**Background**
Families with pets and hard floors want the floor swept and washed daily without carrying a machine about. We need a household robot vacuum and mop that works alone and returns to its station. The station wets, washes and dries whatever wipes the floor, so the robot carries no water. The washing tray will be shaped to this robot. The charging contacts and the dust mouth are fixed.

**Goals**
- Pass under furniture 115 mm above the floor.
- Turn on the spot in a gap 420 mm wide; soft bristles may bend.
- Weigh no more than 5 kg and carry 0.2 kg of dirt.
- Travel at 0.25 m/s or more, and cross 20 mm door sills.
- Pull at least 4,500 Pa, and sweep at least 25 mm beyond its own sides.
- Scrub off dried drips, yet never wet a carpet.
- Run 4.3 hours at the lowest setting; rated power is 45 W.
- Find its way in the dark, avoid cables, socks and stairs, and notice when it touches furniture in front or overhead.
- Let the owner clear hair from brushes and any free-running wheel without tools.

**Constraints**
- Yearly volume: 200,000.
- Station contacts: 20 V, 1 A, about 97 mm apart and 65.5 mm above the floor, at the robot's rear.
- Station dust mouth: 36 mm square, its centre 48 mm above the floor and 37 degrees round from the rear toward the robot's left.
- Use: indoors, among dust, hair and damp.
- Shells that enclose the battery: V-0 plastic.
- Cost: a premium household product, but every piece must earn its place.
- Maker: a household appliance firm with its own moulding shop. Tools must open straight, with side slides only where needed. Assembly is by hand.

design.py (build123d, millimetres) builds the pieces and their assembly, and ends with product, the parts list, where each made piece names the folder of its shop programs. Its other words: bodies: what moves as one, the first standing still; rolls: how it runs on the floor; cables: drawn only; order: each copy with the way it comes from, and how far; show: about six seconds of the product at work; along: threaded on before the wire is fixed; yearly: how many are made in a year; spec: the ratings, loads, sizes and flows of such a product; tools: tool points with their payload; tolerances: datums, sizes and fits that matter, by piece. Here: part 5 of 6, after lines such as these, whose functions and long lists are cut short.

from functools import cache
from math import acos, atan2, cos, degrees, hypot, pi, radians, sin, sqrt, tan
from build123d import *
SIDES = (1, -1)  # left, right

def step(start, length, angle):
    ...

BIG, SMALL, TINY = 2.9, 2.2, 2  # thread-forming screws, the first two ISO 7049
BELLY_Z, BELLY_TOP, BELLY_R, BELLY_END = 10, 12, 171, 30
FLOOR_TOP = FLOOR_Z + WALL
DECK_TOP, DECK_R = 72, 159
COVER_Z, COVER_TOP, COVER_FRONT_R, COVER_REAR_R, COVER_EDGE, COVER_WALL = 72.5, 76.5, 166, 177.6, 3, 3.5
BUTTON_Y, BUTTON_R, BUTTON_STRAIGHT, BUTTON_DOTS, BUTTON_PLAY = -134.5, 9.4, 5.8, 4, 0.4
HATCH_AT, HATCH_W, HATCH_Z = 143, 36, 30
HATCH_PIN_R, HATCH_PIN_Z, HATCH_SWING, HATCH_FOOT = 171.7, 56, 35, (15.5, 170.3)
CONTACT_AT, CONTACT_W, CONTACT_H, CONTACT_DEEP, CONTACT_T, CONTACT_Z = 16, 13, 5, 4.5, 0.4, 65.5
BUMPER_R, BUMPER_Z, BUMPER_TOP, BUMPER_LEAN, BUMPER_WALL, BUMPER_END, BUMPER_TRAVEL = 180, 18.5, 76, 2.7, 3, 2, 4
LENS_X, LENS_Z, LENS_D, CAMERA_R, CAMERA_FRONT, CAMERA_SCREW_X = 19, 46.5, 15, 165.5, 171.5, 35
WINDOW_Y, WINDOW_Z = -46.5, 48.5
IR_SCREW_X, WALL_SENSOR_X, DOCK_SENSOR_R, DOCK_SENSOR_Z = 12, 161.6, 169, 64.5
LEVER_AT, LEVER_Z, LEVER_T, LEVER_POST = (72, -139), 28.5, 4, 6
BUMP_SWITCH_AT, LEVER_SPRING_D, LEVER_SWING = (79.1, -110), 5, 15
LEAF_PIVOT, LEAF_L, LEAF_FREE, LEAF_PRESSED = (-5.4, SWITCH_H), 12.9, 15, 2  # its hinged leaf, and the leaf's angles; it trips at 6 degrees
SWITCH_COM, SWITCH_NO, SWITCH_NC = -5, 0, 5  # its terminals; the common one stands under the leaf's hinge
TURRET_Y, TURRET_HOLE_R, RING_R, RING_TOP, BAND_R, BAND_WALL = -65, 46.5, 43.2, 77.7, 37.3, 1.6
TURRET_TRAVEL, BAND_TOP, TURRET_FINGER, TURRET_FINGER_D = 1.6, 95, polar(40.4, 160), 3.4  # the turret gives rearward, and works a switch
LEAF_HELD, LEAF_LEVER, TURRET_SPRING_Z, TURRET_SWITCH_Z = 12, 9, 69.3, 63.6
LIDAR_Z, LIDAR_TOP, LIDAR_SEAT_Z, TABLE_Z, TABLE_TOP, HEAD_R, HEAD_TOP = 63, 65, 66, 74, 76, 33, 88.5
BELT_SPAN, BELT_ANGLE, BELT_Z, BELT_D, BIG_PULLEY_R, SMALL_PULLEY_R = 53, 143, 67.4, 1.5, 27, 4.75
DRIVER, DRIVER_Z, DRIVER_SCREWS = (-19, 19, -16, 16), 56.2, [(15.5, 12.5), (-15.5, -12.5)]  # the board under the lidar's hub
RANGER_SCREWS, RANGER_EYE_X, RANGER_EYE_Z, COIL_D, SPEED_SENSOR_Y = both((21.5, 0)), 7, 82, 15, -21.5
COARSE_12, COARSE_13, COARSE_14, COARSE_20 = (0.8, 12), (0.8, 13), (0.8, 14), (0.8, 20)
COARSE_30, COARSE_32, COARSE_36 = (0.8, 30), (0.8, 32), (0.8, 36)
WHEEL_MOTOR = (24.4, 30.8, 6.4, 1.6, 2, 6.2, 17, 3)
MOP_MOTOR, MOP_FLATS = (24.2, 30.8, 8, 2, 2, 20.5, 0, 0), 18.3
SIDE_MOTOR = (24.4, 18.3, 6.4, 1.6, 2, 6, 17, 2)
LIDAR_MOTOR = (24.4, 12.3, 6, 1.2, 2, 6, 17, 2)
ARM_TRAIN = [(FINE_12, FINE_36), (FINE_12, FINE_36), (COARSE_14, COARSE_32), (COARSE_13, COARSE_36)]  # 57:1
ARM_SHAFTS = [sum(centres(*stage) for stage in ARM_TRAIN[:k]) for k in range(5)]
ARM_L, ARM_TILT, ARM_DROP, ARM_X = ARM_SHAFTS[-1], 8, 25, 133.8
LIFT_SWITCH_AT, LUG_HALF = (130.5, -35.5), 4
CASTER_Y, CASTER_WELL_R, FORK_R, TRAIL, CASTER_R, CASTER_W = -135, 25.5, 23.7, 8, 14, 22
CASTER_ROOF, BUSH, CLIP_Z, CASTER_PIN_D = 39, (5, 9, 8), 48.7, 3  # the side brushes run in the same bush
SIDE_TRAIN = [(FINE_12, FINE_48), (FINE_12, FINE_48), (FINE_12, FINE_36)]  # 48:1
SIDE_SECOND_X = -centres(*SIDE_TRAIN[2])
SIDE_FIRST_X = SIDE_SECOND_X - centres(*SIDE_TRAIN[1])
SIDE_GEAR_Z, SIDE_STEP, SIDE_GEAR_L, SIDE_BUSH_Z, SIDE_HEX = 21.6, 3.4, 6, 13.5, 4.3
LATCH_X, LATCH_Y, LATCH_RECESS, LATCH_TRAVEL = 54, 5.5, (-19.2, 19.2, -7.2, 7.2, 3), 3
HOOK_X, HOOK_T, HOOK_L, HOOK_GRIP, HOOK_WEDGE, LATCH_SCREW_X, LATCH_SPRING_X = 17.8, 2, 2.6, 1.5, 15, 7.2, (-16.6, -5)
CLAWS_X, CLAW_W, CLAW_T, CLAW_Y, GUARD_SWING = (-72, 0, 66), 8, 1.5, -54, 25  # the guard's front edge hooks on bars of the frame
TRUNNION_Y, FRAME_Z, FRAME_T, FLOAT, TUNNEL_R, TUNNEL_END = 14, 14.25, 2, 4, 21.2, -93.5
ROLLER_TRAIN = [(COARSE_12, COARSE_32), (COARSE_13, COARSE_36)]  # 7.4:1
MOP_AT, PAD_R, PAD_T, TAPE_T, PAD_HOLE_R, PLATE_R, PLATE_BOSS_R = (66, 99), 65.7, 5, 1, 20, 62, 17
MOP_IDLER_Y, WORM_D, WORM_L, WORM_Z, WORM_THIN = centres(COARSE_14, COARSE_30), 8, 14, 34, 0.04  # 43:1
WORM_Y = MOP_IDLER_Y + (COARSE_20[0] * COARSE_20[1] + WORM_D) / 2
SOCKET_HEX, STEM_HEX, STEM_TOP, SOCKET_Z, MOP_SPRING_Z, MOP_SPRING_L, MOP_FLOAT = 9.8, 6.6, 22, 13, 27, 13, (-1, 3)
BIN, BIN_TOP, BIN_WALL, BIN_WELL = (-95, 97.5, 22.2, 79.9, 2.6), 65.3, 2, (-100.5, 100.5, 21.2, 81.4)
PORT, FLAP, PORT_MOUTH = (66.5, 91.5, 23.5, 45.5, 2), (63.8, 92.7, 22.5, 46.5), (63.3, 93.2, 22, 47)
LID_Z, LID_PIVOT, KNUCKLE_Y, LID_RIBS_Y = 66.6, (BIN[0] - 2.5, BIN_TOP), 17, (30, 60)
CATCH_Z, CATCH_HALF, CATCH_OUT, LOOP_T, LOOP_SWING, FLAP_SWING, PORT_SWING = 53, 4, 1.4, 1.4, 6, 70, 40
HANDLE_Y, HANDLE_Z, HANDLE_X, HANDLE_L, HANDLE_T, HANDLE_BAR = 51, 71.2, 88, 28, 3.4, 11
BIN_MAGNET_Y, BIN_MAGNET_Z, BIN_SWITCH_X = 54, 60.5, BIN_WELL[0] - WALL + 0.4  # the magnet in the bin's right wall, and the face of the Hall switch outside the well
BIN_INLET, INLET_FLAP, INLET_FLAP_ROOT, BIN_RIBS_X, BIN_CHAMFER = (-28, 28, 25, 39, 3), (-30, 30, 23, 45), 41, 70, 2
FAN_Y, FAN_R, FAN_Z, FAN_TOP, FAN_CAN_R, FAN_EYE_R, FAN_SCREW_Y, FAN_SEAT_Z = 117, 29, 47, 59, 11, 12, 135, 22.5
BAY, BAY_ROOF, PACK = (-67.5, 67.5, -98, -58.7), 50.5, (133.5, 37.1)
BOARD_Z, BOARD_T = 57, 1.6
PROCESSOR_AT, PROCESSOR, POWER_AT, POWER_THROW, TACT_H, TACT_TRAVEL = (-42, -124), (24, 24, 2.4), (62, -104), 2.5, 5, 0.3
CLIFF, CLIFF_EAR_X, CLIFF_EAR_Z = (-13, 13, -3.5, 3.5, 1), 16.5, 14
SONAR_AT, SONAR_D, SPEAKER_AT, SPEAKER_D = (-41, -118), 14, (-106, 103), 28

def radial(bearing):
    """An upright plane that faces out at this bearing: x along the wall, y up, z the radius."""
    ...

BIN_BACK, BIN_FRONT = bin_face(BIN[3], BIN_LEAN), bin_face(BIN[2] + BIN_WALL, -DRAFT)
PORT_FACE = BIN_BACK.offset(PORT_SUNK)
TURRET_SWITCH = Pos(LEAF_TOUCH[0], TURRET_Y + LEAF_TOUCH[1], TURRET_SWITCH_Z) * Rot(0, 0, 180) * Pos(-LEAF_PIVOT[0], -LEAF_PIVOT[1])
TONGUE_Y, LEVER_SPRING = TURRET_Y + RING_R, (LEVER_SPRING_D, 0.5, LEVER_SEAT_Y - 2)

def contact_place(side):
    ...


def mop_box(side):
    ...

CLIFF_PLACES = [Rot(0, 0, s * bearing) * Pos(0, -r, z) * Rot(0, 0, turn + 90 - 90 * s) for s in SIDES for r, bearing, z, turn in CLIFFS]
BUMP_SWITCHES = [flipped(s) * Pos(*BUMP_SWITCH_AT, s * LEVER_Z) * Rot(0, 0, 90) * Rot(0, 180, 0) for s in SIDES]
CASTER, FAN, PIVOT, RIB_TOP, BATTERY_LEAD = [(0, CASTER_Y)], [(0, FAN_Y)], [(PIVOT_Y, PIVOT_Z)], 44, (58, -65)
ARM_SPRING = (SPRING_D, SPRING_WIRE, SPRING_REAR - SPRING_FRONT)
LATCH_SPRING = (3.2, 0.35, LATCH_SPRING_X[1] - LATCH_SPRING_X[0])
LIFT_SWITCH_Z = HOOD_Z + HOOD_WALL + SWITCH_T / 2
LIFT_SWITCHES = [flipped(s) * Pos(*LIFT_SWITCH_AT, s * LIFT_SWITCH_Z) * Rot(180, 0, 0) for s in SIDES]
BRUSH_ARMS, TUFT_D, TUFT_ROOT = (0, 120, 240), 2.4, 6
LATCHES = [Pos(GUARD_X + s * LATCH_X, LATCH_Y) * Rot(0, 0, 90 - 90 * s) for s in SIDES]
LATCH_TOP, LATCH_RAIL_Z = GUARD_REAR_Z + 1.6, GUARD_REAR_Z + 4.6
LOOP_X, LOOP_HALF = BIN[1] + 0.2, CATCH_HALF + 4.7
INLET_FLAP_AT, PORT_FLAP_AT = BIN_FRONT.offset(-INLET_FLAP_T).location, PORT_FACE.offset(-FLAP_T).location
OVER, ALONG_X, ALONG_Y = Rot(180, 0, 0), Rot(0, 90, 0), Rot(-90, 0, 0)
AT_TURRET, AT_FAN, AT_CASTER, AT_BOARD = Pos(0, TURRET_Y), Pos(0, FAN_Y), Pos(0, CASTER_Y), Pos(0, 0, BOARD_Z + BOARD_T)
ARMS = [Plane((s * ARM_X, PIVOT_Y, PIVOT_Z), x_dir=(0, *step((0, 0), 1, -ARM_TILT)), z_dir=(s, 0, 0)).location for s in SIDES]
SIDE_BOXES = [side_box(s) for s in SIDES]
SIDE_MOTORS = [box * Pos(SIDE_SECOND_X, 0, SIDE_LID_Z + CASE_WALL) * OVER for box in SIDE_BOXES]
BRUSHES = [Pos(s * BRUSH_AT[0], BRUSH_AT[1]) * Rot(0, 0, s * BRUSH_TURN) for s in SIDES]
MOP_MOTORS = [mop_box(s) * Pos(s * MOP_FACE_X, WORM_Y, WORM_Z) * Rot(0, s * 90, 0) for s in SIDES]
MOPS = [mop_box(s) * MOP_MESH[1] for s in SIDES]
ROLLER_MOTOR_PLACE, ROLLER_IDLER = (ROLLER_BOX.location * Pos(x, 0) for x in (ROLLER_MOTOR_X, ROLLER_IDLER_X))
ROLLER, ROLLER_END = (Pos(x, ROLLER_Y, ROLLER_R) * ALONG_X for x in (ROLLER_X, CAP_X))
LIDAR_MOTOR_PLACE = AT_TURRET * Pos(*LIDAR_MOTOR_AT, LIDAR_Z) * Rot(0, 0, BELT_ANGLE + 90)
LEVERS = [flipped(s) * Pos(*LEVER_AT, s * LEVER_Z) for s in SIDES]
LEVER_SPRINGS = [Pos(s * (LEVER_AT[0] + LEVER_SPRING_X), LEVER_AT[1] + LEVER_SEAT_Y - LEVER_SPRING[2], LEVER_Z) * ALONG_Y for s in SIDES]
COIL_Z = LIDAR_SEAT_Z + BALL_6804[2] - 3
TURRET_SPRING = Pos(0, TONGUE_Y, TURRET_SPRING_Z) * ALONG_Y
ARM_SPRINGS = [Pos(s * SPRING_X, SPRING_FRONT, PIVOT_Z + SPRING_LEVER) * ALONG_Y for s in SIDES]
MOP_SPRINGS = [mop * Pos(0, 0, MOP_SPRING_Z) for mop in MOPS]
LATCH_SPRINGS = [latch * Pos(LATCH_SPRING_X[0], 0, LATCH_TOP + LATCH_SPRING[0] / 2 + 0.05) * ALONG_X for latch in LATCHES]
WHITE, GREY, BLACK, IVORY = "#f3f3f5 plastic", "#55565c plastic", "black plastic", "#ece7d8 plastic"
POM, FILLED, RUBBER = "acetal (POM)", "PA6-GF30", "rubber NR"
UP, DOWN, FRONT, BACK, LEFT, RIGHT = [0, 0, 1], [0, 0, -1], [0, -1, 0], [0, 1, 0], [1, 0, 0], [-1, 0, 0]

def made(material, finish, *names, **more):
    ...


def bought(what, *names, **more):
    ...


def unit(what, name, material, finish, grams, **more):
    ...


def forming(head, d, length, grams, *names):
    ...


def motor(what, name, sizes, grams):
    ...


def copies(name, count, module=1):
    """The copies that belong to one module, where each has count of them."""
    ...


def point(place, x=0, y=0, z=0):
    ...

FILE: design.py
def axis_of(place, way=1):
    return [round(way * v, 4) for v in Plane(place).z_dir]


def hinge(name, on, place, axis=None, **more):
    return {"name": name, "type": "hinge", "on": on, "moves": name, "at": point(place), "axis": axis or axis_of(place), **more}


def slide(name, on, place, axis, travel, **more):
    return {"name": name, "type": "slide", "on": on, "moves": name, "at": point(place), "axis": axis, "range": travel, **more}


def limb(name, of, box, at, axis, swing):
    return {"name": name, "of": of, "box": [list(box[::2]), list(box[1::2])], "at": at, "axis": axis, "range": [0, swing]}


def stop(joint, at, *between):
    return {"joint": joint, "at": at, "between": list(between)}


def gearing(train, joints, gears):
    """Couples from the output back to the motor; joints and gears are listed from the motor."""
    stages = zip(train, joints, joints[1:], gears, gears[1:])
    return [{"follows": fast, "drive": slow, "ratio": -large / small, "between": [pinion, wheel]}
            for ((_, small), (_, large)), fast, slow, pinion, wheel in stages][::-1]


def drive(joint, name, n, rated, peak, rpm):
    return {"joint": joint, "by": [f"{name} motor-{n}", f"{name} rotor-{n}"], "rated": rated, "peak": peak, "speed": 6 * rpm, "brake": False}


def sprung(copy, place, length, near, far):
    return {"copy": copy, "from": [near, point(place)], "to": [far, point(place, z=length)]}


def joined(how, host, *others):
    return [[other, host, how] for other in others]


def put(names, way=None, travel=40, **more):
    return {"put": [names] if isinstance(names, str) else names, **({"from": way, "travel": travel} if way else {}), **more}


def group(name, *steps):
    return {"group": name, "steps": list(steps)}


def switch_module(name, kind, n, place, drawn, worked_by):
    """A microswitch; its own spring lifts the leaf."""
    case, leaf = f"{kind} switch-{n}", f"{kind} switch leaf-{n}"
    return {
        "bodies": {name: [leaf]},
        "joints": [hinge(name, "chassis", place * Pos(LEAF_PIVOT), range=[-drawn, LEAF_FREE - drawn], holds_by=[leaf, case])],
        "stops": [stop(name, -drawn, leaf, case)],
        "followers": [{"joint": name, "between": [leaf, worked_by], "toward": 1}],
    }


def switch_modules(n, hand):
    return [switch_module(f"{hand} bumper switch", "Bumper", n, BUMP_SWITCHES[n - 1], LEAF_PRESSED, f"Bumper lever-{n}"),
            switch_module(f"{hand} lift switch", "Lift", n, LIFT_SWITCHES[n - 1], LEAF_FREE, f"{hand.title()} arm cover-1")]


def wheel_module(n, s, hand):
    frame, out, inward = ARMS[n - 1], [s, 0, 0], [-s, 0, 0]
    arm, wheel, rotor, first, second, third = (f"{hand} {name}"
                                               for name in ("arm", "wheel", "wheel rotor", "first gear", "second gear", "third gear"))
    case, cover, hood, axle = f"Wheel arm-{n}", f"{hand.title()} arm cover-1", f"{hand.title()} hood-1", f"Axle-{n}"
    gears = [f"{name}-{n}" for name in ("Fine pinion", "First gear", "Second gear", "Third gear", "Axle gear")]
    inners, outers, pins = copies("Axle bearing inner", 2, n), copies("Axle bearing outer", 2, n), [*copies("Arm pin", 2, n), f"Long arm pin-{n}"]
    return {
        "bodies": {arm: [case, cover, f"Wheel motor-{n}", *outers, *pins, *copies("Arm screw", 3, n), *copies("Wheel motor screw", 2, n)],
                   wheel: [axle, f"Wheel-{n}", f"Tyre-{n}", gears[4], *inners], rotor: [f"Wheel rotor-{n}", gears[0]], first: gears[1:2],
                   second: gears[2:3], third: gears[3:4]},
        "joins": joined("press", case, *outers, *pins) + joined("press", axle, f"Wheel-{n}", gears[4], *inners)
            + joined("press", f"Wheel-{n}", f"Tyre-{n}")
            + joined("press", f"Wheel rotor-{n}", gears[0]),
        "joints": [hinge(arm, "chassis", frame, RIGHT, range=[0, ARM_DROP], lifted=True)]
            + [hinge(name, arm, frame * Pos(x, 0), LEFT) for name, x in zip((rotor, first, second, third, wheel), ARM_SHAFTS)],
        "stops": [stop(arm, 0, case, hood), stop(arm, ARM_DROP, cover, hood)],
        "couples": gearing(ARM_TRAIN, (rotor, first, second, third, wheel), gears),
        "springs": [sprung(f"Arm spring-{n}", ARM_SPRINGS[n - 1], ARM_SPRING[2], arm, "chassis")],
        "drives": [drive(wheel, "Wheel", n, 0.2, 0.6, 87)],
        "order": [
            group(f"{hand} tyre", put(f"Wheel-{n}"), put(f"Tyre-{n}", inward), put(axle, inward, 50)),
            # The axle goes into the bearing at the wheel while a tube through the empty seat backs its inner ring; the other bearing then
            # goes on under a ram that bears on both rings, with the axle's head on the anvil
            group(arm, put(case), put([inners[1], outers[1]], inward),
                  put([f"Wheel motor-{n}", f"Wheel rotor-{n}"], inward), put(copies("Wheel motor screw", 2, n), out),
                  put(gears[0], out), put(f"@{hand} tyre", inward, 50), put([inners[0], outers[0]], out), put(gears[4], out), put(pins, out),
                  put(gears[1], out), put(gears[2], out), put(gears[3], out), put(cover, out), put(copies("Arm screw", 3, n), out)),
            put(f"@{arm}", UP, 80), put(hood, UP, 70), put(copies("Hood screw", 3, n), UP, 50),
            put([f"Lift switch-{n}", f"Lift switch leaf-{n}"], UP, 20), put(f"Switch screw-{n + 2}", UP, 20), put(f"Arm spring-{n}", UP, 20)],
    }


def side_module(n, s, hand):
    box = SIDE_BOXES[n - 1]
    brush, rotor, first, second = (f"{hand} {name}" for name in ("brush", "brush rotor", "first brush gear", "second brush gear"))
    case, shaft, hub, tufts, pins = f"Side case-{n}", f"Brush shaft-{n}", f"Brush hub-{n}", copies("Tuft", 3, n), [f"Long side pin-{n}",
            f"Short side pin-{n}"]
    gears = [f"Fine pinion-{n + 2}", *copies("Side gear", 2, n), f"Brush gear-{n}"]
    return {
        "bodies": {brush: [shaft, hub, f"Hub cap-{n}", gears[3], *tufts], rotor: [f"Side rotor-{n}", gears[0]], first: gears[1:2], second: gears[2:3]},
        "joins": joined("press", case, f"Side bush-{n}", pins[0]) + joined("press", shaft, gears[3]) + joined("snap", shaft, hub)
            + joined("glue", hub, f"Hub cap-{n}", *tufts) + joined("press", f"Side rotor-{n}", gears[0])
            + joined("glue", case, f"Felt seal-{n}", pins[1]),
        "joints": [hinge(name, "chassis", box * Pos(x, 0, SIDE_GEAR_Z))
                   for name, x in ((rotor, SIDE_SECOND_X), (first, SIDE_FIRST_X), (second, SIDE_SECOND_X), (brush, 0))],
        "couples": gearing(SIDE_TRAIN, (rotor, first, second, brush), gears),
        "drives": [drive(brush, "Side", n, 0.04, 0.12, 150)],
        "order": [
            group(f"{hand} side lid", put(f"Side lid-{n}"), put([f"Side motor-{n}", f"Side rotor-{n}"], UP),
                  put(copies("Side motor screw", 2, n), DOWN), put(gears[0], DOWN)),
            group(f"{hand} side drive", put(case), put(f"Side bush-{n}", DOWN), put(shaft, DOWN), put(f"Felt seal-{n}", DOWN), put(gears[3], UP),
                  put(pins, UP), put(gears[2], UP), put(gears[1], UP), put(f"@{hand} side lid", UP)),
            put(f"@{hand} side drive", UP, 80), put(copies("Side screw", 2, n), UP, 50)],
        "last": [group(brush, put(hub), put(f"Hub cap-{n}", DOWN),
                       *[put(tuft, axis_of(BRUSHES[n - 1] * radial(bearing).location), 15) for tuft, bearing in zip(tufts, BRUSH_ARMS)]),
                 put(f"@{brush}", DOWN, 20)],
    }

def mop_module(n, s, hand):
    mop, float_, idler, rotor = (f"{hand} {name}" for name in ("mop", "mop float", "worm wheel", "mop rotor"))
    case, lid, gear, socket, plate = f"{hand.title()} mop case-1", f"{hand.title()} mop lid-1", f"Mop gear-{n}", f"Mop socket-{n}", f"Mop plate-{n}"
    worm, wheel, magnet, keeper, bushes = f"Worm-{n}", f"Worm wheel-{n}", f"Socket magnet-{n}", f"Keeper pin-{n}", copies("Mop bush", 2, n)
    place, pad, tape, thrust = MOPS[n - 1] * Pos(0, 0, STEM_TOP), f"{hand} pad", f"Hook tape-{n}", f"Worm bush-{n}"
    return {
        "bodies": {mop: [gear], float_: [socket, plate, magnet, keeper, f"Socket screw-{n}", tape], pad: [f"Pad-{n}"], idler: [wheel],
                   rotor: [f"Mop rotor-{n}", worm]},
        "joins": joined("press", case, bushes[0], f"Mop pin-{n}") + joined("press", lid, bushes[1]) + joined("glue", f"Mop rotor-{n}", worm)
            + joined("glue", socket, magnet) + joined("glue", plate, keeper) + joined("magnet", magnet, keeper)
            + joined("glue", plate, tape),
        "joints": [hinge(mop, "chassis", place), slide(float_, mop, place, UP, list(MOP_FLOAT), lifted=True),
                   slide(pad, float_, MOPS[n - 1] * Pos(0, 0, PAD_T), DOWN, [0, 20], loose=True),  # it clings to the hook tape
                   hinge(idler, "chassis", mop_box(s) * Pos(0, MOP_IDLER_Y, WORM_Z)), hinge(rotor, "chassis", MOP_MOTORS[n - 1], LEFT)],
        "stops": [stop(float_, MOP_FLOAT[0], f"Socket screw-{n}", gear), stop(float_, MOP_FLOAT[1], socket, gear)],
        "couples": gearing([(COARSE_14, COARSE_30)], (idler, mop), (wheel, gear))
            + [{"follows": rotor, "drive": idler, "ratio": COARSE_20[1], "between": [worm, wheel]}],
        "springs": [sprung(f"Mop spring-{n}", MOP_SPRINGS[n - 1], MOP_SPRING_L, float_, mop)],
        "drives": [drive(mop, "Mop", n, 0.1, 0.35, 180)],
        "order": [
            group(f"{hand} worm", put([f"Mop motor-{n}", f"Mop rotor-{n}"]), put(worm, [s, 0, 0], 20), put(thrust, [s, 0, 0], 20)),
            group(f"{hand} socket", put(socket), put(magnet, DOWN), put(f"Mop spring-{n}", UP)),
            group(f"{hand} mop lid", put(lid), put(bushes[1], DOWN)),
            group(f"{hand} mop drive", put(case), put(bushes[0], UP), put(f"Mop pin-{n}", UP), put(gear, UP), put(wheel, UP),
                  put(f"@{hand} worm", UP), put(f"@{hand} mop lid", UP), put(f"@{hand} socket", DOWN), put(f"Socket screw-{n}", UP)),
            put(f"@{hand} mop drive", UP, 80), put(copies("Mop screw", 4, n), UP, 50)],
        "last": [group(f"{hand} mop plate", put(plate), put(keeper, UP), put(tape, DOWN), put(f"Pad-{n}", DOWN)), put(f"@{hand} mop plate", DOWN, 30)],
    }


def lever_module(n, s, hand):
    lever = f"{hand} lever"
    return {
        "bodies": {lever: [f"Bumper lever-{n}"]},
        "joints": [hinge(lever, "chassis", LEVERS[n - 1], range=[0, LEVER_SWING])],
        "followers": [{"joint": lever, "between": [f"Bumper lever-{n}", "Bumper-1"], "toward": -1}],
        "springs": [sprung(f"Lever spring-{n}", LEVER_SPRINGS[n - 1], LEVER_SPRING[2], lever, "chassis")],
        "order": [put([f"Bumper switch-{n}", f"Bumper switch leaf-{n}"], UP, 60), put(f"Switch screw-{n}", UP, 60), put(f"Bumper lever-{n}", UP, 60),
                  put(f"Lever screw-{n}", UP, 60), put(f"Lever spring-{n}", UP, 60)],
    }


def chassis_module():
    swivel, stem = AT_CASTER * Pos(0, 0, CASTER_ROOF), "Caster stem-1"
    return {
        "bodies": {"chassis": ["Chassis-1"], "caster": ["Caster fork-1", "Caster pin-1", stem, "Caster clip-1"],
                   "caster roller": ["Caster roller-1"]},
        "joins": joined("press", "Chassis-1", "Caster bush-1") + joined("glue", "Chassis-1", "Carpet sensor-1", "Speaker-1", "Bin switch-1")
            + joined("press", "Caster fork-1", stem) + joined("snap", "Caster fork-1", "Caster pin-1"),
        "joints": [hinge("caster", "chassis", swivel), hinge("caster roller", "caster", AT_CASTER * Pos(0, TRAIL, CASTER_R), LEFT)],
        "order": [
            put("Chassis-1"), put(copies("Cliff sensor", 6), UP, 70), put(copies("Cliff screw", 6), UP, 60), put("Carpet sensor-1", DOWN),
            put("Speaker-1", UP, 60), put("Bin switch-1", UP, 60), put("Caster bush-1", DOWN),
            group("caster roller", put("Caster roller-1"), put("Caster pin-1", LEFT)),
            group("caster", put("Caster fork-1"), put(stem, UP), put("@caster roller", DOWN)), put("@caster", DOWN, 50),
            put("Caster clip-1", RIGHT, 8)],
    }


def rear_module():
    hatch, outward = radial(HATCH_AT).location * Pos(0, HATCH_PIN_Z, HATCH_PIN_R) * ALONG_X, [axis_of(contact_place(s), -1) for s in SIDES]
    return {
        "bodies": {"hatch": ["Hatch-1"], "fan": ["Impeller-1"]},
        "joins": joined("glue", "Rear strip-1", "Rear wall-1", *copies("Charging contact", 2)) + joined("press", "Chassis-1", "Fan cup-1")
            + joined("glue", "Fan-1", "Fan collar-1", "Snout gasket-1")
            + joined("glue", "Chassis-1", "Emptying duct-1"),  # bedded in sealant
        "joints": [hinge("hatch", "chassis", hatch, axis_of(hatch, -1), range=[0, HATCH_SWING], holds_by="load"),
                   hinge("fan", "chassis", AT_FAN * Pos(0, 0, FAN_Z))],
        "stops": [stop("hatch", 0, "Hatch-1", "Rear wall-1"), stop("hatch", HATCH_SWING, "Hatch-1", "Emptying duct-1")],
        "drives": [{"joint": "fan", "by": ["Fan-1", "Impeller-1"], "rated": 0.007, "peak": 0.015, "speed": 6 * 36000, "brake": False}],
        "order": [
            put("Fan cup-1", UP, 60), put(["Fan-1", "Impeller-1"], UP, 60), put("Fan screw-1", DOWN), put("Fan collar-1", UP),
            put("Snout gasket-1", LEFT, 10),
            group("rear strip", put("Rear strip-1"), *[put(f"Charging contact-{n}", BACK, 10) for n in (1, 2)], put("Infrared sensor-3", FRONT),
                  put(copies("Sensor screw", 2, 3), FRONT)),
            group("rear wall", put("Rear wall-1"), put("@rear strip", FRONT), put("Hatch-1", axis_of(radial(HATCH_AT).location, -1))),
            put("@rear wall", UP, 60), put(copies("Rear screw", 4), UP, 60), put("Emptying duct-1", UP, 60), put(copies("Channel screw", 2), UP, 60)],
    }


def board_module():
    board, switch = "Main board-1", AT_BOARD * Pos(*POWER_AT, 5)
    return {
        "bodies": {"power": ["Power knob-1"], "start": ["Start plunger-1"]},
        "joins": joined("solder", board, "Processor module-1", "Start switch-1", "Power switch-1")
            + joined("glue", "Processor module-1", "Heat spreader-1"),
        "joints": [slide("power", "chassis", switch, RIGHT, [0, POWER_THROW], holds_by=["Power knob-1", "Power switch-1"]),
                   slide("start", "chassis", AT_BOARD * Pos(0, BUTTON_Y, TACT_H), DOWN, [0, TACT_TRAVEL],
                         holds_by=["Start plunger-1", "Start switch-1"])],
        "stops": [stop("power", at, "Power knob-1", "Power switch-1") for at in (0, POWER_THROW)]
            + [stop("start", TACT_TRAVEL, "Start plunger-1", "Start switch-1")],
        "order": [
            group("board", put(board), put("Processor module-1", UP), put(["Start switch-1", "Start plunger-1"], UP),
                  put(["Power switch-1", "Power knob-1"], UP), put("Heat spreader-1", UP)),
            put("@board", UP), put(copies("Board screw", 4), UP)],
    }


def lidar_module():
    base, table, inner, outer = "Lidar base-1", "Turntable-1", "Lidar bearing inner-1", "Lidar bearing outer-1"
    return {
        "bodies": {"lidar": [table, outer, "Lidar head-1", "Laser ranger-1", "Induction coil-2", *copies("Ranger screw", 2)],
                   "lidar rotor": ["Lidar rotor-1", "Lidar pulley-1"]},
        "joins": joined("glue", base, inner, "Induction coil-1", "Speed sensor-1") + joined("glue", table, outer, "Induction coil-2", "Lidar head-1")
            + joined("glue", "Lidar rotor-1", "Lidar pulley-1"),
        "joints": [hinge("lidar", "chassis", AT_TURRET * Pos(0, 0, BELT_Z)), hinge("lidar rotor", "chassis", LIDAR_MOTOR_PLACE)],
        "couples": [{"follows": "lidar rotor", "drive": "lidar", "between": ["Lidar pulley-1", table], "belt": "Lidar belt-1"}],
        "drives": [drive("lidar", "Lidar", 1, 0.003, 0.008, 300)],
        "order": [
            group("lidar", put(base), put(["Lidar motor-1", "Lidar rotor-1"], DOWN), put(copies("Lidar motor screw", 2), UP),
                  put("Lidar pulley-1", UP), put(["Induction coil-1", "Speed sensor-1"], UP), put([inner, outer], UP),
                  put(table, UP), put("Induction coil-2", UP), put("Laser ranger-1", UP), put(copies("Ranger screw", 2), UP),
                  put("Lidar head-1", UP), put("Lidar belt-1", in_place="wound"), put("Lidar board-1", DOWN), put(copies("Lidar board screw", 2), DOWN)),
            put("@lidar", UP), put(copies("Lidar screw", 3), UP)],
    }


def deck_module():
    ring_, band, cap, array, spring = "Turret ring-1", "Turret band-1", "Turret cap-1", "Microphone array-1", "Lever spring-3"
    screws, cap_screws = copies("Ring screw", 3), copies("Cap screw", 3)
    return {
        "bodies": {"button": ["Button-1"], "turret": [ring_, band, cap, array, "Turret disc-1", *screws, *cap_screws]},
        "joins": joined("glue", "Deck-1", *copies("Deck magnet", 4)) + joined("glue", cap, "Turret disc-1") + joined("glue", ring_, band)
            + joined("glue", "Exhaust duct-1", "Silencer-1")
            + joined("glue", "Deck-1", "Inlet duct-1", "Exhaust duct-1"),  # bedded in sealant
        "joints": [slide("button", "chassis", Pos(0, BUTTON_Y, DECK_TOP), DOWN, [-BUTTON_PLAY, TACT_TRAVEL], holds_by="hand"),
                   slide("turret", "chassis", Pos(0, TURRET_Y, DECK_TOP), BACK, [0, TURRET_TRAVEL])],
        "stops": [stop("button", -BUTTON_PLAY, "Button-1", "Deck-1")] + [stop("turret", at, ring_, "Deck-1") for at in (0, TURRET_TRAVEL)],
        "followers": [{"joint": "start", "between": ["Start plunger-1", "Button-1"], "toward": -1}],
        "springs": [sprung(spring, TURRET_SPRING, LEVER_SPRING[2], "turret", "chassis")],
        "order": [
            group("turret", put(band), put(ring_, UP), put(array, UP), put(cap, UP), put(cap_screws, DOWN), put("Turret disc-1", UP)),
            group("exhaust", put("Exhaust duct-1"), put("Silencer-1", UP)),
            group("deck", put("Deck-1"), put(copies("Deck magnet", 4), UP), put(spring, UP), put("@turret", UP), put(screws, DOWN),
                  put(["Turret switch-1", "Turret switch leaf-1"], DOWN), put("Switch screw-5", DOWN),
                  put("Inlet duct-1", DOWN), put("@exhaust", DOWN), put(copies("Duct screw", 4), DOWN), put("Button-1", DOWN)),
            put("@deck", UP, 80), put(copies("Deck screw", 8), DOWN, 60)],
    }


def bumper_module():
    windows = ["Left window-1", "Right window-1"]
    return {
        "bodies": {"bumper": ["Bumper-1", "Bumper rim-1", "Bezel-1", "Pane-1", "Camera-1", *windows, "Lens-1", "Lamp-1", *copies("Camera screw", 2),
                              *copies("Rim screw", 8), *copies("Infrared sensor", 2), *copies("Sensor screw", 4)]},
        "joins": joined("glue", "Bumper-1", "Bezel-1", *windows) + joined("glue", "Bezel-1", "Pane-1"),
        "joints": [slide("bumper", "chassis", Pos(0, -BUMPER_R, LEVER_Z), BACK, [0, BUMPER_TRAVEL])],  # on its way back it also gives 2.7 to either side
        "stops": [stop("bumper", 0, "Bumper rim-1", "Chassis-1"), stop("bumper", BUMPER_TRAVEL, "Bumper-1", "Chassis-1")],
        "order": [
            group("camera", put("Bezel-1"), put("Pane-1", FRONT), put(["Camera-1", "Lens-1", "Lamp-1"], BACK), put(copies("Camera screw", 2), BACK)),
            group("bumper", put("Bumper-1"), put("@camera", FRONT),
                  *[put(names, [-s, 0, 0]) for n, s in zip((1, 2), SIDES)
                    for names in (windows[n - 1], f"Infrared sensor-{n}", copies("Sensor screw", 2, n))]),
            put("@bumper", FRONT, 190), put("Bumper rim-1", DOWN), put(copies("Rim screw", 8), DOWN)],
    }


def roller_module():
    housing, core, gear, plate, cap = "Roller housing-1", "Roller core-1", "Roller gear-1", "Roller plate-1", "Bearing cap-1"
    strips, plugs = copies("Bristle strip", 3), ["Drive plug-1", "Idle plug-1"]
    joints, screws = ("roller rotor", "roller idler", "roller"), [*copies("Roller drive screw", 2), "Roller lid screw-1",
            *copies("Roller motor screw", 2)]
    unhooking = {"turn": {"at": [0, CLAW_Y, FRAME_Z], "axis": RIGHT, "angle": GUARD_SWING},
                 "path": [[0, *(round(v, 2) for v in step((0, 0), 1.7, -GUARD_SWING))], [0, 0, -30]]}
    return {
        "bodies": {"roller float": [housing, plate, cap, "Bellows-1", "Roller lid-1", "Roller motor-1", "Roller pin-1", "Drive bearing outer-1",
                                    "Idle bearing outer-1", *screws],
                   "roller": [core, gear, "Roller fins-1", "Idle pin-1", "Drive bearing inner-1", "Idle bearing inner-1", *strips, *plugs],
                   "roller idler": ["Third gear-3"], "roller rotor": ["Roller rotor-1", "Roller pinion-1"]},
        "joins": joined("glue", housing, "Bellows-1") + joined("press", plate, "Roller pin-1") + joined("glue", plate, "Drive bearing outer-1")
            + joined("press", cap, "Idle bearing outer-1")
            + joined("glue", core, "Roller fins-1", *plugs) + joined("glue", "Roller fins-1", *strips) + joined("glue", "Idle pin-1", plugs[1])
            + joined("press", "Idle pin-1", "Idle bearing inner-1")
            + joined("press", gear, "Drive bearing inner-1") + joined("press", "Roller rotor-1", "Roller pinion-1")
            + joined("glue", "Battery-1", "Battery pad-1"),
        "joints": [hinge("roller float", "chassis", Pos(0, TRUNNION_Y, FRAME_Z), RIGHT, range=[-FLOAT, FLOAT], lifted=True, holds_by="load")]
        + [hinge(name, "roller float", place) for name, place in zip(joints, (ROLLER_MOTOR_PLACE, ROLLER_IDLER, ROLLER))],
        "stops": [stop("roller float", -FLOAT, housing, "Bottom cover-1"), stop("roller float", FLOAT, housing, "Chassis-1")],
        "couples": gearing(ROLLER_TRAIN, joints, ("Roller pinion-1", "Third gear-3", gear)),
        "bends": [["Bellows-1", "Bin-1"], ["Bellows-1", "Chassis-1"]],
        "drives": [drive("roller", "Roller", 1, 0.07, 0.15, 1250)],
        "order": [
            group("roller drive", put(plate), put(["Drive bearing inner-1", "Drive bearing outer-1"], RIGHT),
                  put(["Roller motor-1", "Roller rotor-1"], RIGHT), put(screws[3:], LEFT), put("Roller pinion-1", LEFT),
                  put("Roller pin-1", LEFT), put("Third gear-3", LEFT), put(gear, LEFT), put("Roller lid-1", LEFT), put(screws[2], LEFT)),
            group("bearing cap", put(cap), put(["Idle bearing inner-1", "Idle bearing outer-1"], LEFT)),
            group("roller", put(core), put("Roller fins-1", RIGHT, 180), *[put(strip, in_place="wound") for strip in strips], put(plugs[0], LEFT),
                  put(plugs[1], RIGHT), put("Idle pin-1", RIGHT), put("@bearing cap", RIGHT)),
            group("roller module", put(housing), put("@roller", DOWN, 50), put("@guard", **unhooking), put(copies("Latch spring", 2), DOWN),
                  *[put(f"Guard latch-{n}", path=[[-s * HOOK_GRIP, 0, 0], [0, 0, -20]]) for n, s, _ in HANDS], put(copies("Latch screw", 2), UP),
                  put("@roller drive", LEFT, 60), put(screws[:2], LEFT), put("Bellows-1", BACK)),
            put("@roller module", DOWN, 70)],
        "closing": [group("battery", put("Battery-1"), put("Battery pad-1", UP)), put("@battery", DOWN, 50), put("Bottom cover-1", DOWN),
                    put(copies("Bottom screw", 6), DOWN)],
    }


def guard_module():
    guard, housing, latches, springs = "Roller guard-1", "Roller housing-1", copies("Guard latch", 2), copies("Latch spring", 2)
    names = [f"{hand} latch" for _, _, hand in HANDS]
    return {
        "bodies": {"guard": [guard, "Guard lip-1"], **{name: list(pair) for name, *pair in zip(names, latches, copies("Latch screw", 2))}},
        "joins": joined("glue", guard, "Guard lip-1"),
        "joints": [hinge("guard", "roller float", Pos(0, CLAW_Y, FRAME_Z), RIGHT, range=[0, GUARD_SWING], lifted=True,
                         after={**dict.fromkeys(names, LATCH_TRAVEL), "roller float": -FLOAT}, holds_by=[latches[0], housing])]
        + [slide(name, "guard", place * Pos(0, 0, LATCH_TOP), [-s, 0, 0], [0, LATCH_TRAVEL]) for name, place, s in zip(names, LATCHES, SIDES)],
        "stops": [stop("guard", at, guard, housing) for at in (0, GUARD_SWING)]
            + [stop(name, *end) for name, latch in zip(names, latches) for end in ((0, latch, housing), (LATCH_TRAVEL, latch, guard))],
        "bends": [[tuft, guard] for tuft in ("Tuft-3", "Tuft-5")],
        "springs": [sprung(spring, place, LATCH_SPRING[2], "guard", name) for spring, place, name in zip(springs, LATCH_SPRINGS, names)],
        "order": [group("guard", put(guard), put("Guard lip-1", DOWN))],
    }


COVER_LIFT = 280  # out of the way of the bin and its open lid


def bin_module():
    tub, lid, frame = "Bin-1", "Bin lid-1", "Filter frame-1"
    pins, hinge_pins, magnets = copies("Handle pin", 2), copies("Lid pin", 2), copies("Cover magnet", 4)
    pivot, uncovered = Pos(LID_PIVOT[0], HANDLE_Y, BIN_TOP), {"top cover": COVER_LIFT}
    return {
        "bodies": {"top cover": ["Top cover-1", *magnets],
                   "bin": [tub, "Bin magnet-1", frame, "Filter-1", "Prefilter-1", "Filter gasket-1", "Inlet flap-1", "Port flap-1", "Port gasket-1"],
                   "bin lid": [lid, "Lid gasket-1", *pins, *hinge_pins], "handle": ["Bin handle-1"]},
        "joins": joined("glue", "Top cover-1", *magnets) + joined("snap", tub, frame) + joined("glue", tub, "Bin magnet-1", "Inlet flap-1", "Port flap-1", "Port gasket-1")
            + joined("glue", frame, "Filter-1", "Filter gasket-1") + joined("press", frame, "Prefilter-1")
            + joined("glue", lid, "Lid gasket-1", *pins, *hinge_pins),
        "joints": [slide("top cover", "chassis", Pos(0, 0, COVER_Z), UP, [0, COVER_LIFT], loose=True),  # four pairs of magnets hold it down with about 30 N
                   slide("bin", "chassis", Pos(0, HANDLE_Y, FLOOR_TOP), UP, [0, 70], loose=True, after=uncovered),
                   hinge("bin lid", "bin", pivot, FRONT, range=[0, 180], after={**uncovered, "bin": 70, "lid loop": LOOP_SWING}, holds_by=["lid loop", tub]),
                   hinge("handle", "bin lid", Pos(0, HANDLE_Y, HANDLE_Z), RIGHT, range=[0, 180], after=uncovered)],
        "limbs": [limb("lid loop", lid, (LOOP_X - 0.1, BIN[1] + 4, HANDLE_Y - 10, HANDLE_Y + 10, CATCH_Z - 5, LID_Z - 0.1),
                       [LOOP_X + LOOP_T / 2, HANDLE_Y, LID_Z], FRONT, LOOP_SWING),
                  limb("inlet flap", "Inlet flap-1", (INLET_FLAP[0] - 1, INLET_FLAP[1] + 1, INLET_FLAP[2] - 1, INLET_FLAP_ROOT, -1, 2),
                       point(INLET_FLAP_AT, y=INLET_FLAP_ROOT), LEFT, FLAP_SWING),
                  limb("port flap", "Port flap-1", (PORT[0], FLAP[1] + 1, FLAP[2] - 1, FLAP[3] + 1, -1, 3),
                       point(PORT_FLAP_AT, PORT[0], PORT[2]), [round(v, 4) for v in PORT_FACE.y_dir], PORT_SWING)],
        "stops": [stop("handle", at, "Bin handle-1", lid) for at in (0, 180)] + [stop("bin lid", 0, "Lid gasket-1", tub), stop("bin lid", 180, lid, tub)],
        "order": [
            group("filter", put(frame), *[put(name, axis_of(BIN_BACK.location)) for name in ("Filter-1", "Prefilter-1")],
                  put("Filter gasket-1", axis_of(BIN_BACK.location, -1))),
            group("bin lid", put(lid), put("Lid gasket-1", DOWN), put("Bin handle-1", UP), put(pins[0], LEFT), put(pins[1], RIGHT)),
            group("bin", put(tub), put("Bin magnet-1", DOWN), put("Inlet flap-1", path=[[0, 5, 0], [0, 0, 50]]), put(["Port flap-1", "Port gasket-1"], BACK),
                  put("@filter", axis_of(BIN_BACK.location, -1)),
                  put("@bin lid", path=[[-20, 0, 0]], turn={"at": point(pivot), "axis": FRONT, "angle": 90}), put(hinge_pins[0], BACK), put(hinge_pins[1], FRONT)),
            put("@bin", UP, 70), group("top cover", put("Top cover-1"), put(magnets, DOWN)), put("@top cover", UP)],
    }


HANDS = list(zip((1, 2), SIDES, ("left", "right")))
MODULES = [chassis_module(), *[module(*hand) for module in (lever_module, side_module, wheel_module, mop_module) for hand in HANDS],
           *[module for n, _, hand in HANDS for module in switch_modules(n, hand)],
           switch_module("turret switch", "Turret", 1, TURRET_SWITCH, LEAF_HELD, "Turret ring-1"),
           rear_module(), board_module(), guard_module(), roller_module(), lidar_module(), deck_module(), bumper_module(), bin_module()]


def gathered(key):
    return [entry for module in MODULES for entry in module.get(key, [])]


# Sockets on the board's edge: place of the mouth, the way it faces, and the number of poles. Those with unlike pins differ in series or poles
SOCKETS = {
    "battery": (BATTERY_LEAD[0], -78, 90, 3), "dock": (-42, -91, 0, 2), "roller": (42, -91, 180, 2), "fan": (-68.5, -78, 90, 4),
    "left wheel": (86, -78, 90, 6), "right wheel": (-86, -78, 90, 6), "left mop": (95, -93, 0, 2), "right mop": (-95, -93, 180, 2),
    "left brush": (95, -103, 0, 2), "right brush": (-95, -103, 180, 2), "left sensors": (86, -119, 0, 8), "right sensors": (-86, -119, 180, 9),
    "lidar": (-52, -78, 90, 7), "turret": (27, -104, 90, 6), "rear": (13, -104, 90, 5), "camera": (32, -152, 270, 4), "carpet": (-32, -152, 270, 3),
}
DRIVER_SOCKETS = {"link": (DRIVER[0], 2, 180, 7), "lidar motor": (-8, DRIVER[3], 90, 2), "coil": (DRIVER[1], -5, 0, 2), "speed": (9, DRIVER[2], 270, 3)}
MOUTHS = {name: (x, y, BOARD_Z + BOARD_T + 2.4, facing) for name, (x, y, facing, _) in SOCKETS.items()}
MOUTHS |= {name: (x, y + TURRET_Y, DRIVER_Z + BOARD_T + 2.2, facing) for name, (x, y, facing, _) in DRIVER_SOCKETS.items()}


def cable(d, finish, *through):
    """Points are (x, y, z), on the chassis unless a body's name follows."""
    return {"d": d, "finish": f"{finish} rubber", "through": [[body[0] if body else "chassis", [x, y, z]] for x, y, z, *body in through]}


def lead(socket, d, finish, *through):
    """A cable that leaves a socket of one of the boards."""
    *mouth, facing = MOUTHS[socket]
    run = cable(d, finish, mouth, *through)
    run["through"][0].append([round(v) for v in step((0, 0), 1, facing)] + [0])
    return run


def pair(socket, d, way, plus, minus):
    """A red and a black wire that run together, and part for their two terminals."""
    return [lead(socket, d, "red", *way, *plus), lead(socket, d, "black", *way, *minus)]


def tags(place, motor):
    """The two solder tags at the side of a flat motor."""
    return [[tuple(point(place, motor[0] / 2 + 2, s * 2, 2.2 - motor[1]))] for s in SIDES]

def side_leads(n, s, hand):
    def way(*points):
        return [(s * x, *rest) for x, *rest in points]

    cliffs = [point(place, z=CLIFF_EAR_Z + 6) for place in CLIFF_PLACES[:3]]
    out = [(93, -117, 61), (100, -111.5, 61.5)]
    flank, drop = [(118, -103, 62), (144, -73, 63), (155, -53, 63), (157, -20, 63)], [(92.5, -118, 60), (95, -115, 53)]
    wall_loop = [(129, -93, 58), (132, -89, 45), (137, -81, 38.5), (142, -75, 44), (144, -73, 55), (150, -65, 60.5), (155.5, -58, 59), (158.5, -49, 56.5)]
    wheel = way((89, -70.5, 63.5), (96.5, -68, 64), (102.5, -66, 56))  # a bow, which leaves slack at the arm's full drop
    mop_y, (bump_x, bump_y), (lift_x, lift_y) = MOP_AT[1] + WORM_Y, BUMP_SWITCH_AT, LIFT_SWITCH_AT
    # The brushes' trains are alike, so the right motor's leads are crossed. Both mop motors turn the same way, and the right one lies upside down
    brush_tags = tags(SIDE_MOTORS[n - 1], SIDE_MOTOR)[::s]
    mop_tags = [way((21.3, mop_y, WORM_Z + 5.2)), way((20, 123, 34), (21.3, mop_y, WORM_Z - 5.2))][::s]
    return [
        *pair(f"{hand} wheel", 1.3, wheel, way((102, -63.5, 48, f"{hand} arm")), way((102, -61, 50.5, f"{hand} arm"))),
        lead(f"{hand} wheel", 2, "grey", *wheel, *way((102, -62.5, 49.5, f"{hand} arm"))),
        *pair(f"{hand} brush", 1.2, way((103, -102.5, 60), (112, -102, 57.5), (124, -97, 56.5)), *brush_tags),
        *pair(f"{hand} mop", 1.3, way(*flank, (158, 25, 59), (135, 68, 49), (117, 84, 47.3), (107, 97, 47.3), (82, 108, 47.3), (45, 106, 46), (26, 108, 45.2),
                                      (19.8, 117, 42)), *mop_tags),
        *pair(f"{hand} sensors", 1, way(*drop, (93, -112, 42), (83.5, -110, 36)), *[way((bump_x + 2.7, bump_y - pole, LEVER_Z)) for pole in (SWITCH_NO, SWITCH_COM)]),
        *pair(f"{hand} sensors", 1, way(*out, flank[0], (120, -70, 62), (117, -38, 62), (124, -27.5, 61)),
              *[way((lift_x + pole, lift_y + 2.5, LIFT_SWITCH_Z)) for pole in (SWITCH_NO, SWITCH_COM)]),
        lead(f"{hand} sensors", 1.2, "white", *way(*drop, (88, -120, 47), (62, -146, 46), (*cliffs[0][:2], 37), cliffs[0])),
        lead(f"{hand} sensors", 1.2, "white", *way(*out, *flank[:3], (157, -36, 58), (158.5, -27, 44), cliffs[1])),
        lead(f"{hand} sensors", 1.2, "white", *way(*out, *flank, (159, 25, 57), (154, 58, 48), cliffs[2])),
        lead(f"{hand} sensors", 1.2, "white", *way(*out, flank[0], *wall_loop, (WALL_SENSOR_X - 2.7, WINDOW_Y, WINDOW_Z + 2, "bumper"))),  # side-entry socket
    ]


RIGHT_REAR = [(-69, -66, 61), (-81, -55, 62), (-120, -65, 62), (-145, -69, 63), (-155, -52, 63), (-157, -20, 63), (-158, 25, 58), (-135, 68, 56),
              (-110, 90, 56)]
TO_FAN, TO_STRIP = [*RIGHT_REAR, (-70, 97, 54), (-48, 103, 50), (-28, 105, 45.2)], [*RIGHT_REAR, (-86, 138, 56), (-68, 158.6, 57)]
BATTERY_LOOP = [(56, -66, 64.5), (59, -51, 65), (71, -46, 63.5), (79, -55, 62), (73, -64, 61.5), (62, -65, 58)]  # slack, so that the pack comes out of its bay to be unplugged
PAST_LIDAR = [(11, -96, 59), (0, -93, 56.5), (-16, -90, 56), (-23, -84, 55.5), (-27, -75, 55.5), (-38, -71, 55.5), (-50, -68, 56.5)]
# Loops like that of the wall sensors, so that deck and bumper are plugged in while they are held 80 off their places
DECK_LOOP = [(28, -96, 61), (36, -87, 63), (38.5, -70, 63), (38, -56, 60), (47, -50, 56), (70, -50, 55), (84, -48, 55), (89, -42, 55), (83, -36, 55),
             (60, -36, 56), (38, -39, 57)]
CAMERA_LOOP = [(29, -158, 59.5), (18, -156, 57), (-10, -154.5, 56), (-23, -154, 55), (-28, -153, 50), (-23, -152, 45.5), (-10, -151, 45), (-2, -154, 46)]
CHANNEL_Y = TURRET_Y + 38.2

# Rails. VBAT: the pack, 14.4 V, 3.1 A in use and 6 A peak, through a fuse and the slide switch, which cuts every drive; the robot has no other stop.
# +5V, 2 A, from a step-down converter that runs above 12.4 V: processor module, lidar and speaker.
# +3V3, 0.5 A, from a regulator: controller, gyro, encoders and sensors.
# DOCK: 20 V, 1 A from the two rear contacts. It alone runs the charger (0.1 A into a flat pack, then 1 A up to 16.8 V, 0 to 45 C), which feeds the pack's
# side of the slide switch.
# Each wheel motor has an H-bridge, limited to 0.8 A, and its encoder two inputs ("wheel" leads). Brush, mop, roller and lidar motors have a low-side switch with a
# freewheel diode; the controller reads the shunts of brushes, mops and roller, and stops one that is jammed. The fan has its own driver, and takes VBAT,
# a speed command and a pulse input ("fan"). Cliff and wall sensors and bumper and lift switches reach inputs by the "sensors" leads, beacon sensor and
# speaker by "rear", microphones and turret switch by "turret".
# The bin's Hall switch, on the right "sensors" leads, also gates the roller's low-side switch and the fan's speed command, so that neither runs without a
# bin or with a broken lead.
# The lidar's board ("lidar" to "link") passes on motor and speed sensor, and drives the fixed coil at 106 kHz; the turning coil feeds the ranger's
# rectifier.
# Sensors, encoders, camera, microphones and the lidar's board have sheathed cables of three to six cores.
CABLES = [run for hand in HANDS for run in side_leads(*hand)] + [
    *[lead("battery", 1.8, finish, *BATTERY_LOOP, (BATTERY_LEAD[0] + pole, BATTERY_LEAD[1], BELLY_TOP + PACK[1]))
      for finish, pole in (("red", 2), ("black", 0), ("white", -2))],
    *pair("roller", 1.5, [(36.5, -88.5, 59.5), (35.5, -78, 57), (33, -58, 56), (26, -46, 54.5), (13, -40, 54), (9, -28, 54), (9, -6, 55), (18, 1, 49.5), (29, 1, 45.5)],
          [(37, 4.5, 46.5), (40.2, 8, 51.5, "roller float")], [(36, -2.5, 43), (40.2, -6.7, 38.3, "roller float")]),
    *[lead("lidar", d, finish, (-50.5, -70, 60.5), (-42, -64.5, 60), (-30, -63, 60), MOUTHS["link"][:3])
      for d, finish in ((1.2, "red"), (1.2, "black"), (2, "grey"))],
    *pair("lidar motor", 1.2, [(-12, -44, 59.5), (-26, -46, 57), (-40, -51.5, 56), (-51, -51, 54.5)], *tags(LIDAR_MOTOR_PLACE, LIDAR_MOTOR)),
    *pair("coil", 0.8, [(24, -68.5, 60), (25, -63, 60.3), (20, -60.5, 60.8), (9, -63.5, 60.5), (5.2, TURRET_Y, 63.2)], *[[(5, TURRET_Y + s, COIL_Z)] for s in SIDES]),
    *[cable(0.6, finish, *[(s * x, TURRET_Y + y, TABLE_TOP + z, "lidar") for x, y, z in
                           ((0.6, -COIL_D / 2, -0.5), (0.6, -14, -0.5), (0.8, -17, 1.3), (1.5, -15, 3.2), (2, -11.5, 1.4))])
      for s, finish in zip(SIDES, ("red", "black"))],
    lead("speed", 1.2, "white", (7.5, -86, 59.8), (3, -87.3, 59.8), (0.2, -86.6, 62.4), (0, TURRET_Y + SPEED_SENSOR_Y, LIDAR_TOP)),
    lead("turret", 1.2, "white", *DECK_LOOP, (24, -42, 58), (10, -38, 58), (2, -31, 60), (0, CHANNEL_Y, 67),
         *[(0, CHANNEL_Y, z, "turret") for z in (80, BAND_TOP)]),
    *pair("turret", 1, [*DECK_LOOP, (29, -31, 58), (28, -15, 60), (22, -8, 63)], *[[tuple(point(TURRET_SWITCH, pole, -2.5))] for pole in (SWITCH_NO, SWITCH_COM)]),
    lead("camera", 2, "black", *CAMERA_LOOP, (0, 4.5 - CAMERA_R, LENS_Z, "bumper")),
    lead("carpet", 1.2, "white", (-33, -158.5, 56.5), (-36, -151, 48), (-40, -140, 55), (-41, -126, 53), (*SONAR_AT, 40),
         (*SONAR_AT, BELLY_Z + 12.3)),
    *pair("fan", 1.6, TO_FAN, [(-8.2, 109.7, 41)], [(-10.5, 113.7, 41)]),
    lead("fan", 1.6, "yellow", *TO_FAN, (-9.5, 111.5, 41)),
    *pair("dock", 1.5, [(-35.5, -87, 59), (-42, -74, 56.5), *TO_STRIP], [(-54, 161, 60), (-47.8, 166.4, CONTACT_Z - 2.6)],
          [(-20, 160, 58), (40, 161, 59), (47.8, 166.4, CONTACT_Z - 2.6)]),
    lead("rear", 1.2, "white", *PAST_LIDAR, *TO_STRIP, (-12, 159, 62), (0, DOCK_SENSOR_R - 4.2, DOCK_SENSOR_Z)),
    lead("right sensors", 1.2, "white", (-93, -117, 61), (-100, -111.5, 61.5), (-118, -103, 62), (-144, -73, 63), *RIGHT_REAR[4:7], (-146, 49, 57),
         (-126, 55.5, 57), (-112, 54.5, 60), (BIN_SWITCH_X - 2, BIN_MAGNET_Y, BIN_MAGNET_Z)),
    *pair("rear", 1, [*PAST_LIDAR, *RIGHT_REAR[:-1], (-112, 94, 50)], *[[(SPEAKER_AT[0] + s * 4, SPEAKER_AT[1], FLOOR_TOP + 5)] for s in SIDES]),
]

product = {
    "name": "Robot vacuum and mop",
    "yearly": 200000,
    "pieces": {
        **made("PC-ABS V0", WHITE, "Chassis", "Bottom cover", "Deck"),
        **made("PC-ABS", WHITE, "Top cover", "Bumper", "Bumper rim", "Rear wall", "Hatch", "Roller housing", "Roller guard", "Mop plate",
               "Mop socket"),
        **made("ABS", WHITE, "Bin handle", "Filter frame"),
        **made("PC", WHITE, "Button", "Turret ring", "Turret cap", "Turret disc"),
        **made("PC", BLACK, "Turret band", "Rear strip", "Left window", "Right window"),
        **made("PC", "clear", "Pane", "Bin", "Bin lid"),
        **made("ABS", BLACK, "Bezel", "Inlet duct", "Exhaust duct", "Emptying duct", "Roller core", "Drive plug", "Idle plug"),
        **made(FILLED, GREY, "Wheel"),
        **made("PC-ABS", BLACK, "Lidar base", "Turntable", "Lidar head"),
        **made(FILLED, BLACK, "Left hood", "Right hood", "Wheel arm", "Left arm cover", "Right arm cover", "Side case", "Side lid", "Left mop case",
               "Left mop lid", "Right mop case", "Right mop lid"),
        **made(FILLED, WHITE, "Roller plate", "Roller lid"),
        **made(POM, IVORY, "Fine pinion", "Second gear", "Axle gear", "Side gear", "Mop gear", "Roller pinion", "Roller gear", "Bumper lever"),
        **made("PA6", IVORY, "First gear", "Third gear", "Brush gear", "Worm wheel"),
        **made("PA6", WHITE, "Brush hub", "Hub cap"),
        **made(POM, WHITE, "Caster fork"),
        **made(POM, GREY, "Guard latch", "Bearing cap"),
        **made("PA6", GREY, "Caster roller"),
        **made(RUBBER, "#4a4b53 rubber", "Tyre", "Roller fins", "Guard lip", "Inlet flap", "Port flap", "Fan cup", "Bellows"),
        **made("felt", "grey felt", "Felt seal"),
        **made("foam", "black foam", "Prefilter", "Filter gasket", "Port gasket", "Lid gasket", "Snout gasket", "Fan collar", "Silencer", "Battery pad"),
        **made("fabric", "#c6c6c8 fabric", "Pad"),
        **made("fabric", "#a9a9ad fabric", "Hook tape"),
        **made("cold-heading steel C10C", "steel", "Axle", "Brush shaft", "Caster stem", "Caster pin"),
        **made("brass C360", "brass", "Worm", "Lidar pulley"),
        **made("brass C260", "nickel", "Charging contact"),
        **made("aluminium 5052-H32", "aluminium", "Heat spreader"),
        **made("stainless steel 304", "stainless steel", "Lever spring", "Mop spring", "Latch spring"),
        **made("spring steel", "steel", "Arm spring"),
        **made("FR4", "green", "Main board", "Lidar board"),
        **bought("TAPPING 2.9x9.5", "Bottom screw", "Deck screw", "Hood screw", "Rear screw", finish="blackened steel"),
        **bought("TAPPING 2.9x13", "Side screw", "Mop screw", finish="blackened steel"),
        **bought("TAPPING 2.2x6.5", "Rim screw", "Camera screw", "Cap screw", "Lidar screw", "Lidar board screw", "Ranger screw", "Arm screw", "Roller lid screw",
                 "Duct screw", "Channel screw", "Board screw", "Cliff screw", "Sensor screw", finish="blackened steel"),
        **bought("TAPPING 2.2x9.5", "Roller drive screw"),
        **forming("washer-head", SMALL, 6.5, 0.55, "Lever screw", "Socket screw", "Ring screw"),
        **forming("washer-head", SMALL, 4.5, 0.5, "Latch screw"),
        **forming("pan-head", TINY, 10, 0.35, "Switch screw"),
        # The machine screws have a locking patch
        **bought("ISO7045 M2x4", "Side motor screw"),
        **bought("ISO7045 M2x5", "Lidar motor screw"),
        **bought("ISO7045 M2.5x4", "Roller motor screw"),
        **bought("ISO7045 M3x4", "Wheel motor screw"),
        **bought("ISO7045 M3x8", "Fan screw"),
        **bought("ISO2338 2x10", "Handle pin", "Lid pin", "Short side pin"),
        **bought("ISO2338 2x12", "Long side pin"),
        **bought("ISO2338 2x14", "Arm pin", "Roller pin"),
        **bought("ISO2338 2x18", "Long arm pin"),
        **bought("ISO2338 2x20", "Mop pin"),
        **bought("ISO2338 4x8", "Keeper pin", finish="nickel"),
        **bought("ISO2338 4x12", "Idle pin"),  # class m6, a press fit in the 684's bore
        **bought("DIN6799 4", "Caster clip"),
        **bought("MAGNET 6x3", "Cover magnet", "Deck magnet", "Socket magnet", "Bin magnet"),
        **bought("BEARING 684", "Idle bearing inner", "Idle bearing outer"),
        **bought("BEARING 686", "Axle bearing inner", "Axle bearing outer"),  # radial play MC5, as both rings are pressed
        **bought("BEARING 688", "Drive bearing inner", "Drive bearing outer"),
        **bought("BEARING 6804", "Lidar bearing inner", "Lidar bearing outer"),
        **bought("sintered bronze bush 5 x 9 x 8", "Caster bush", "Side bush", material="sintered bronze", finish="bronze", grams=2.3),
        **unit("sintered bronze bush 14 x 17 x 4", "Mop bush", "sintered bronze", "bronze", 1.9),
        **unit("sintered bronze bush 2 x 5 x 3", "Worm bush", "sintered bronze", "bronze", 0.33),
        **unit("round drive belt 1.5 mm, endless, 200 long", "Lidar belt", "polyurethane", "black rubber", 0.4, flexible=True),
        **motor("brushed DC motor 370, 14.4 V 6 W, 6200 rpm, with knurled shaft and Hall encoder", "Wheel", WHEEL_MOTOR, 58),
        **motor("brushed DC motor 280, flat can, 14.4 V 8 W, 11400 rpm, shaft 20.5 long", "Mop", MOP_MOTOR, 44),
        **motor("brushed DC motor 310, 14.4 V 2 W, 8500 rpm, with knurled shaft", "Side", SIDE_MOTOR, 29),
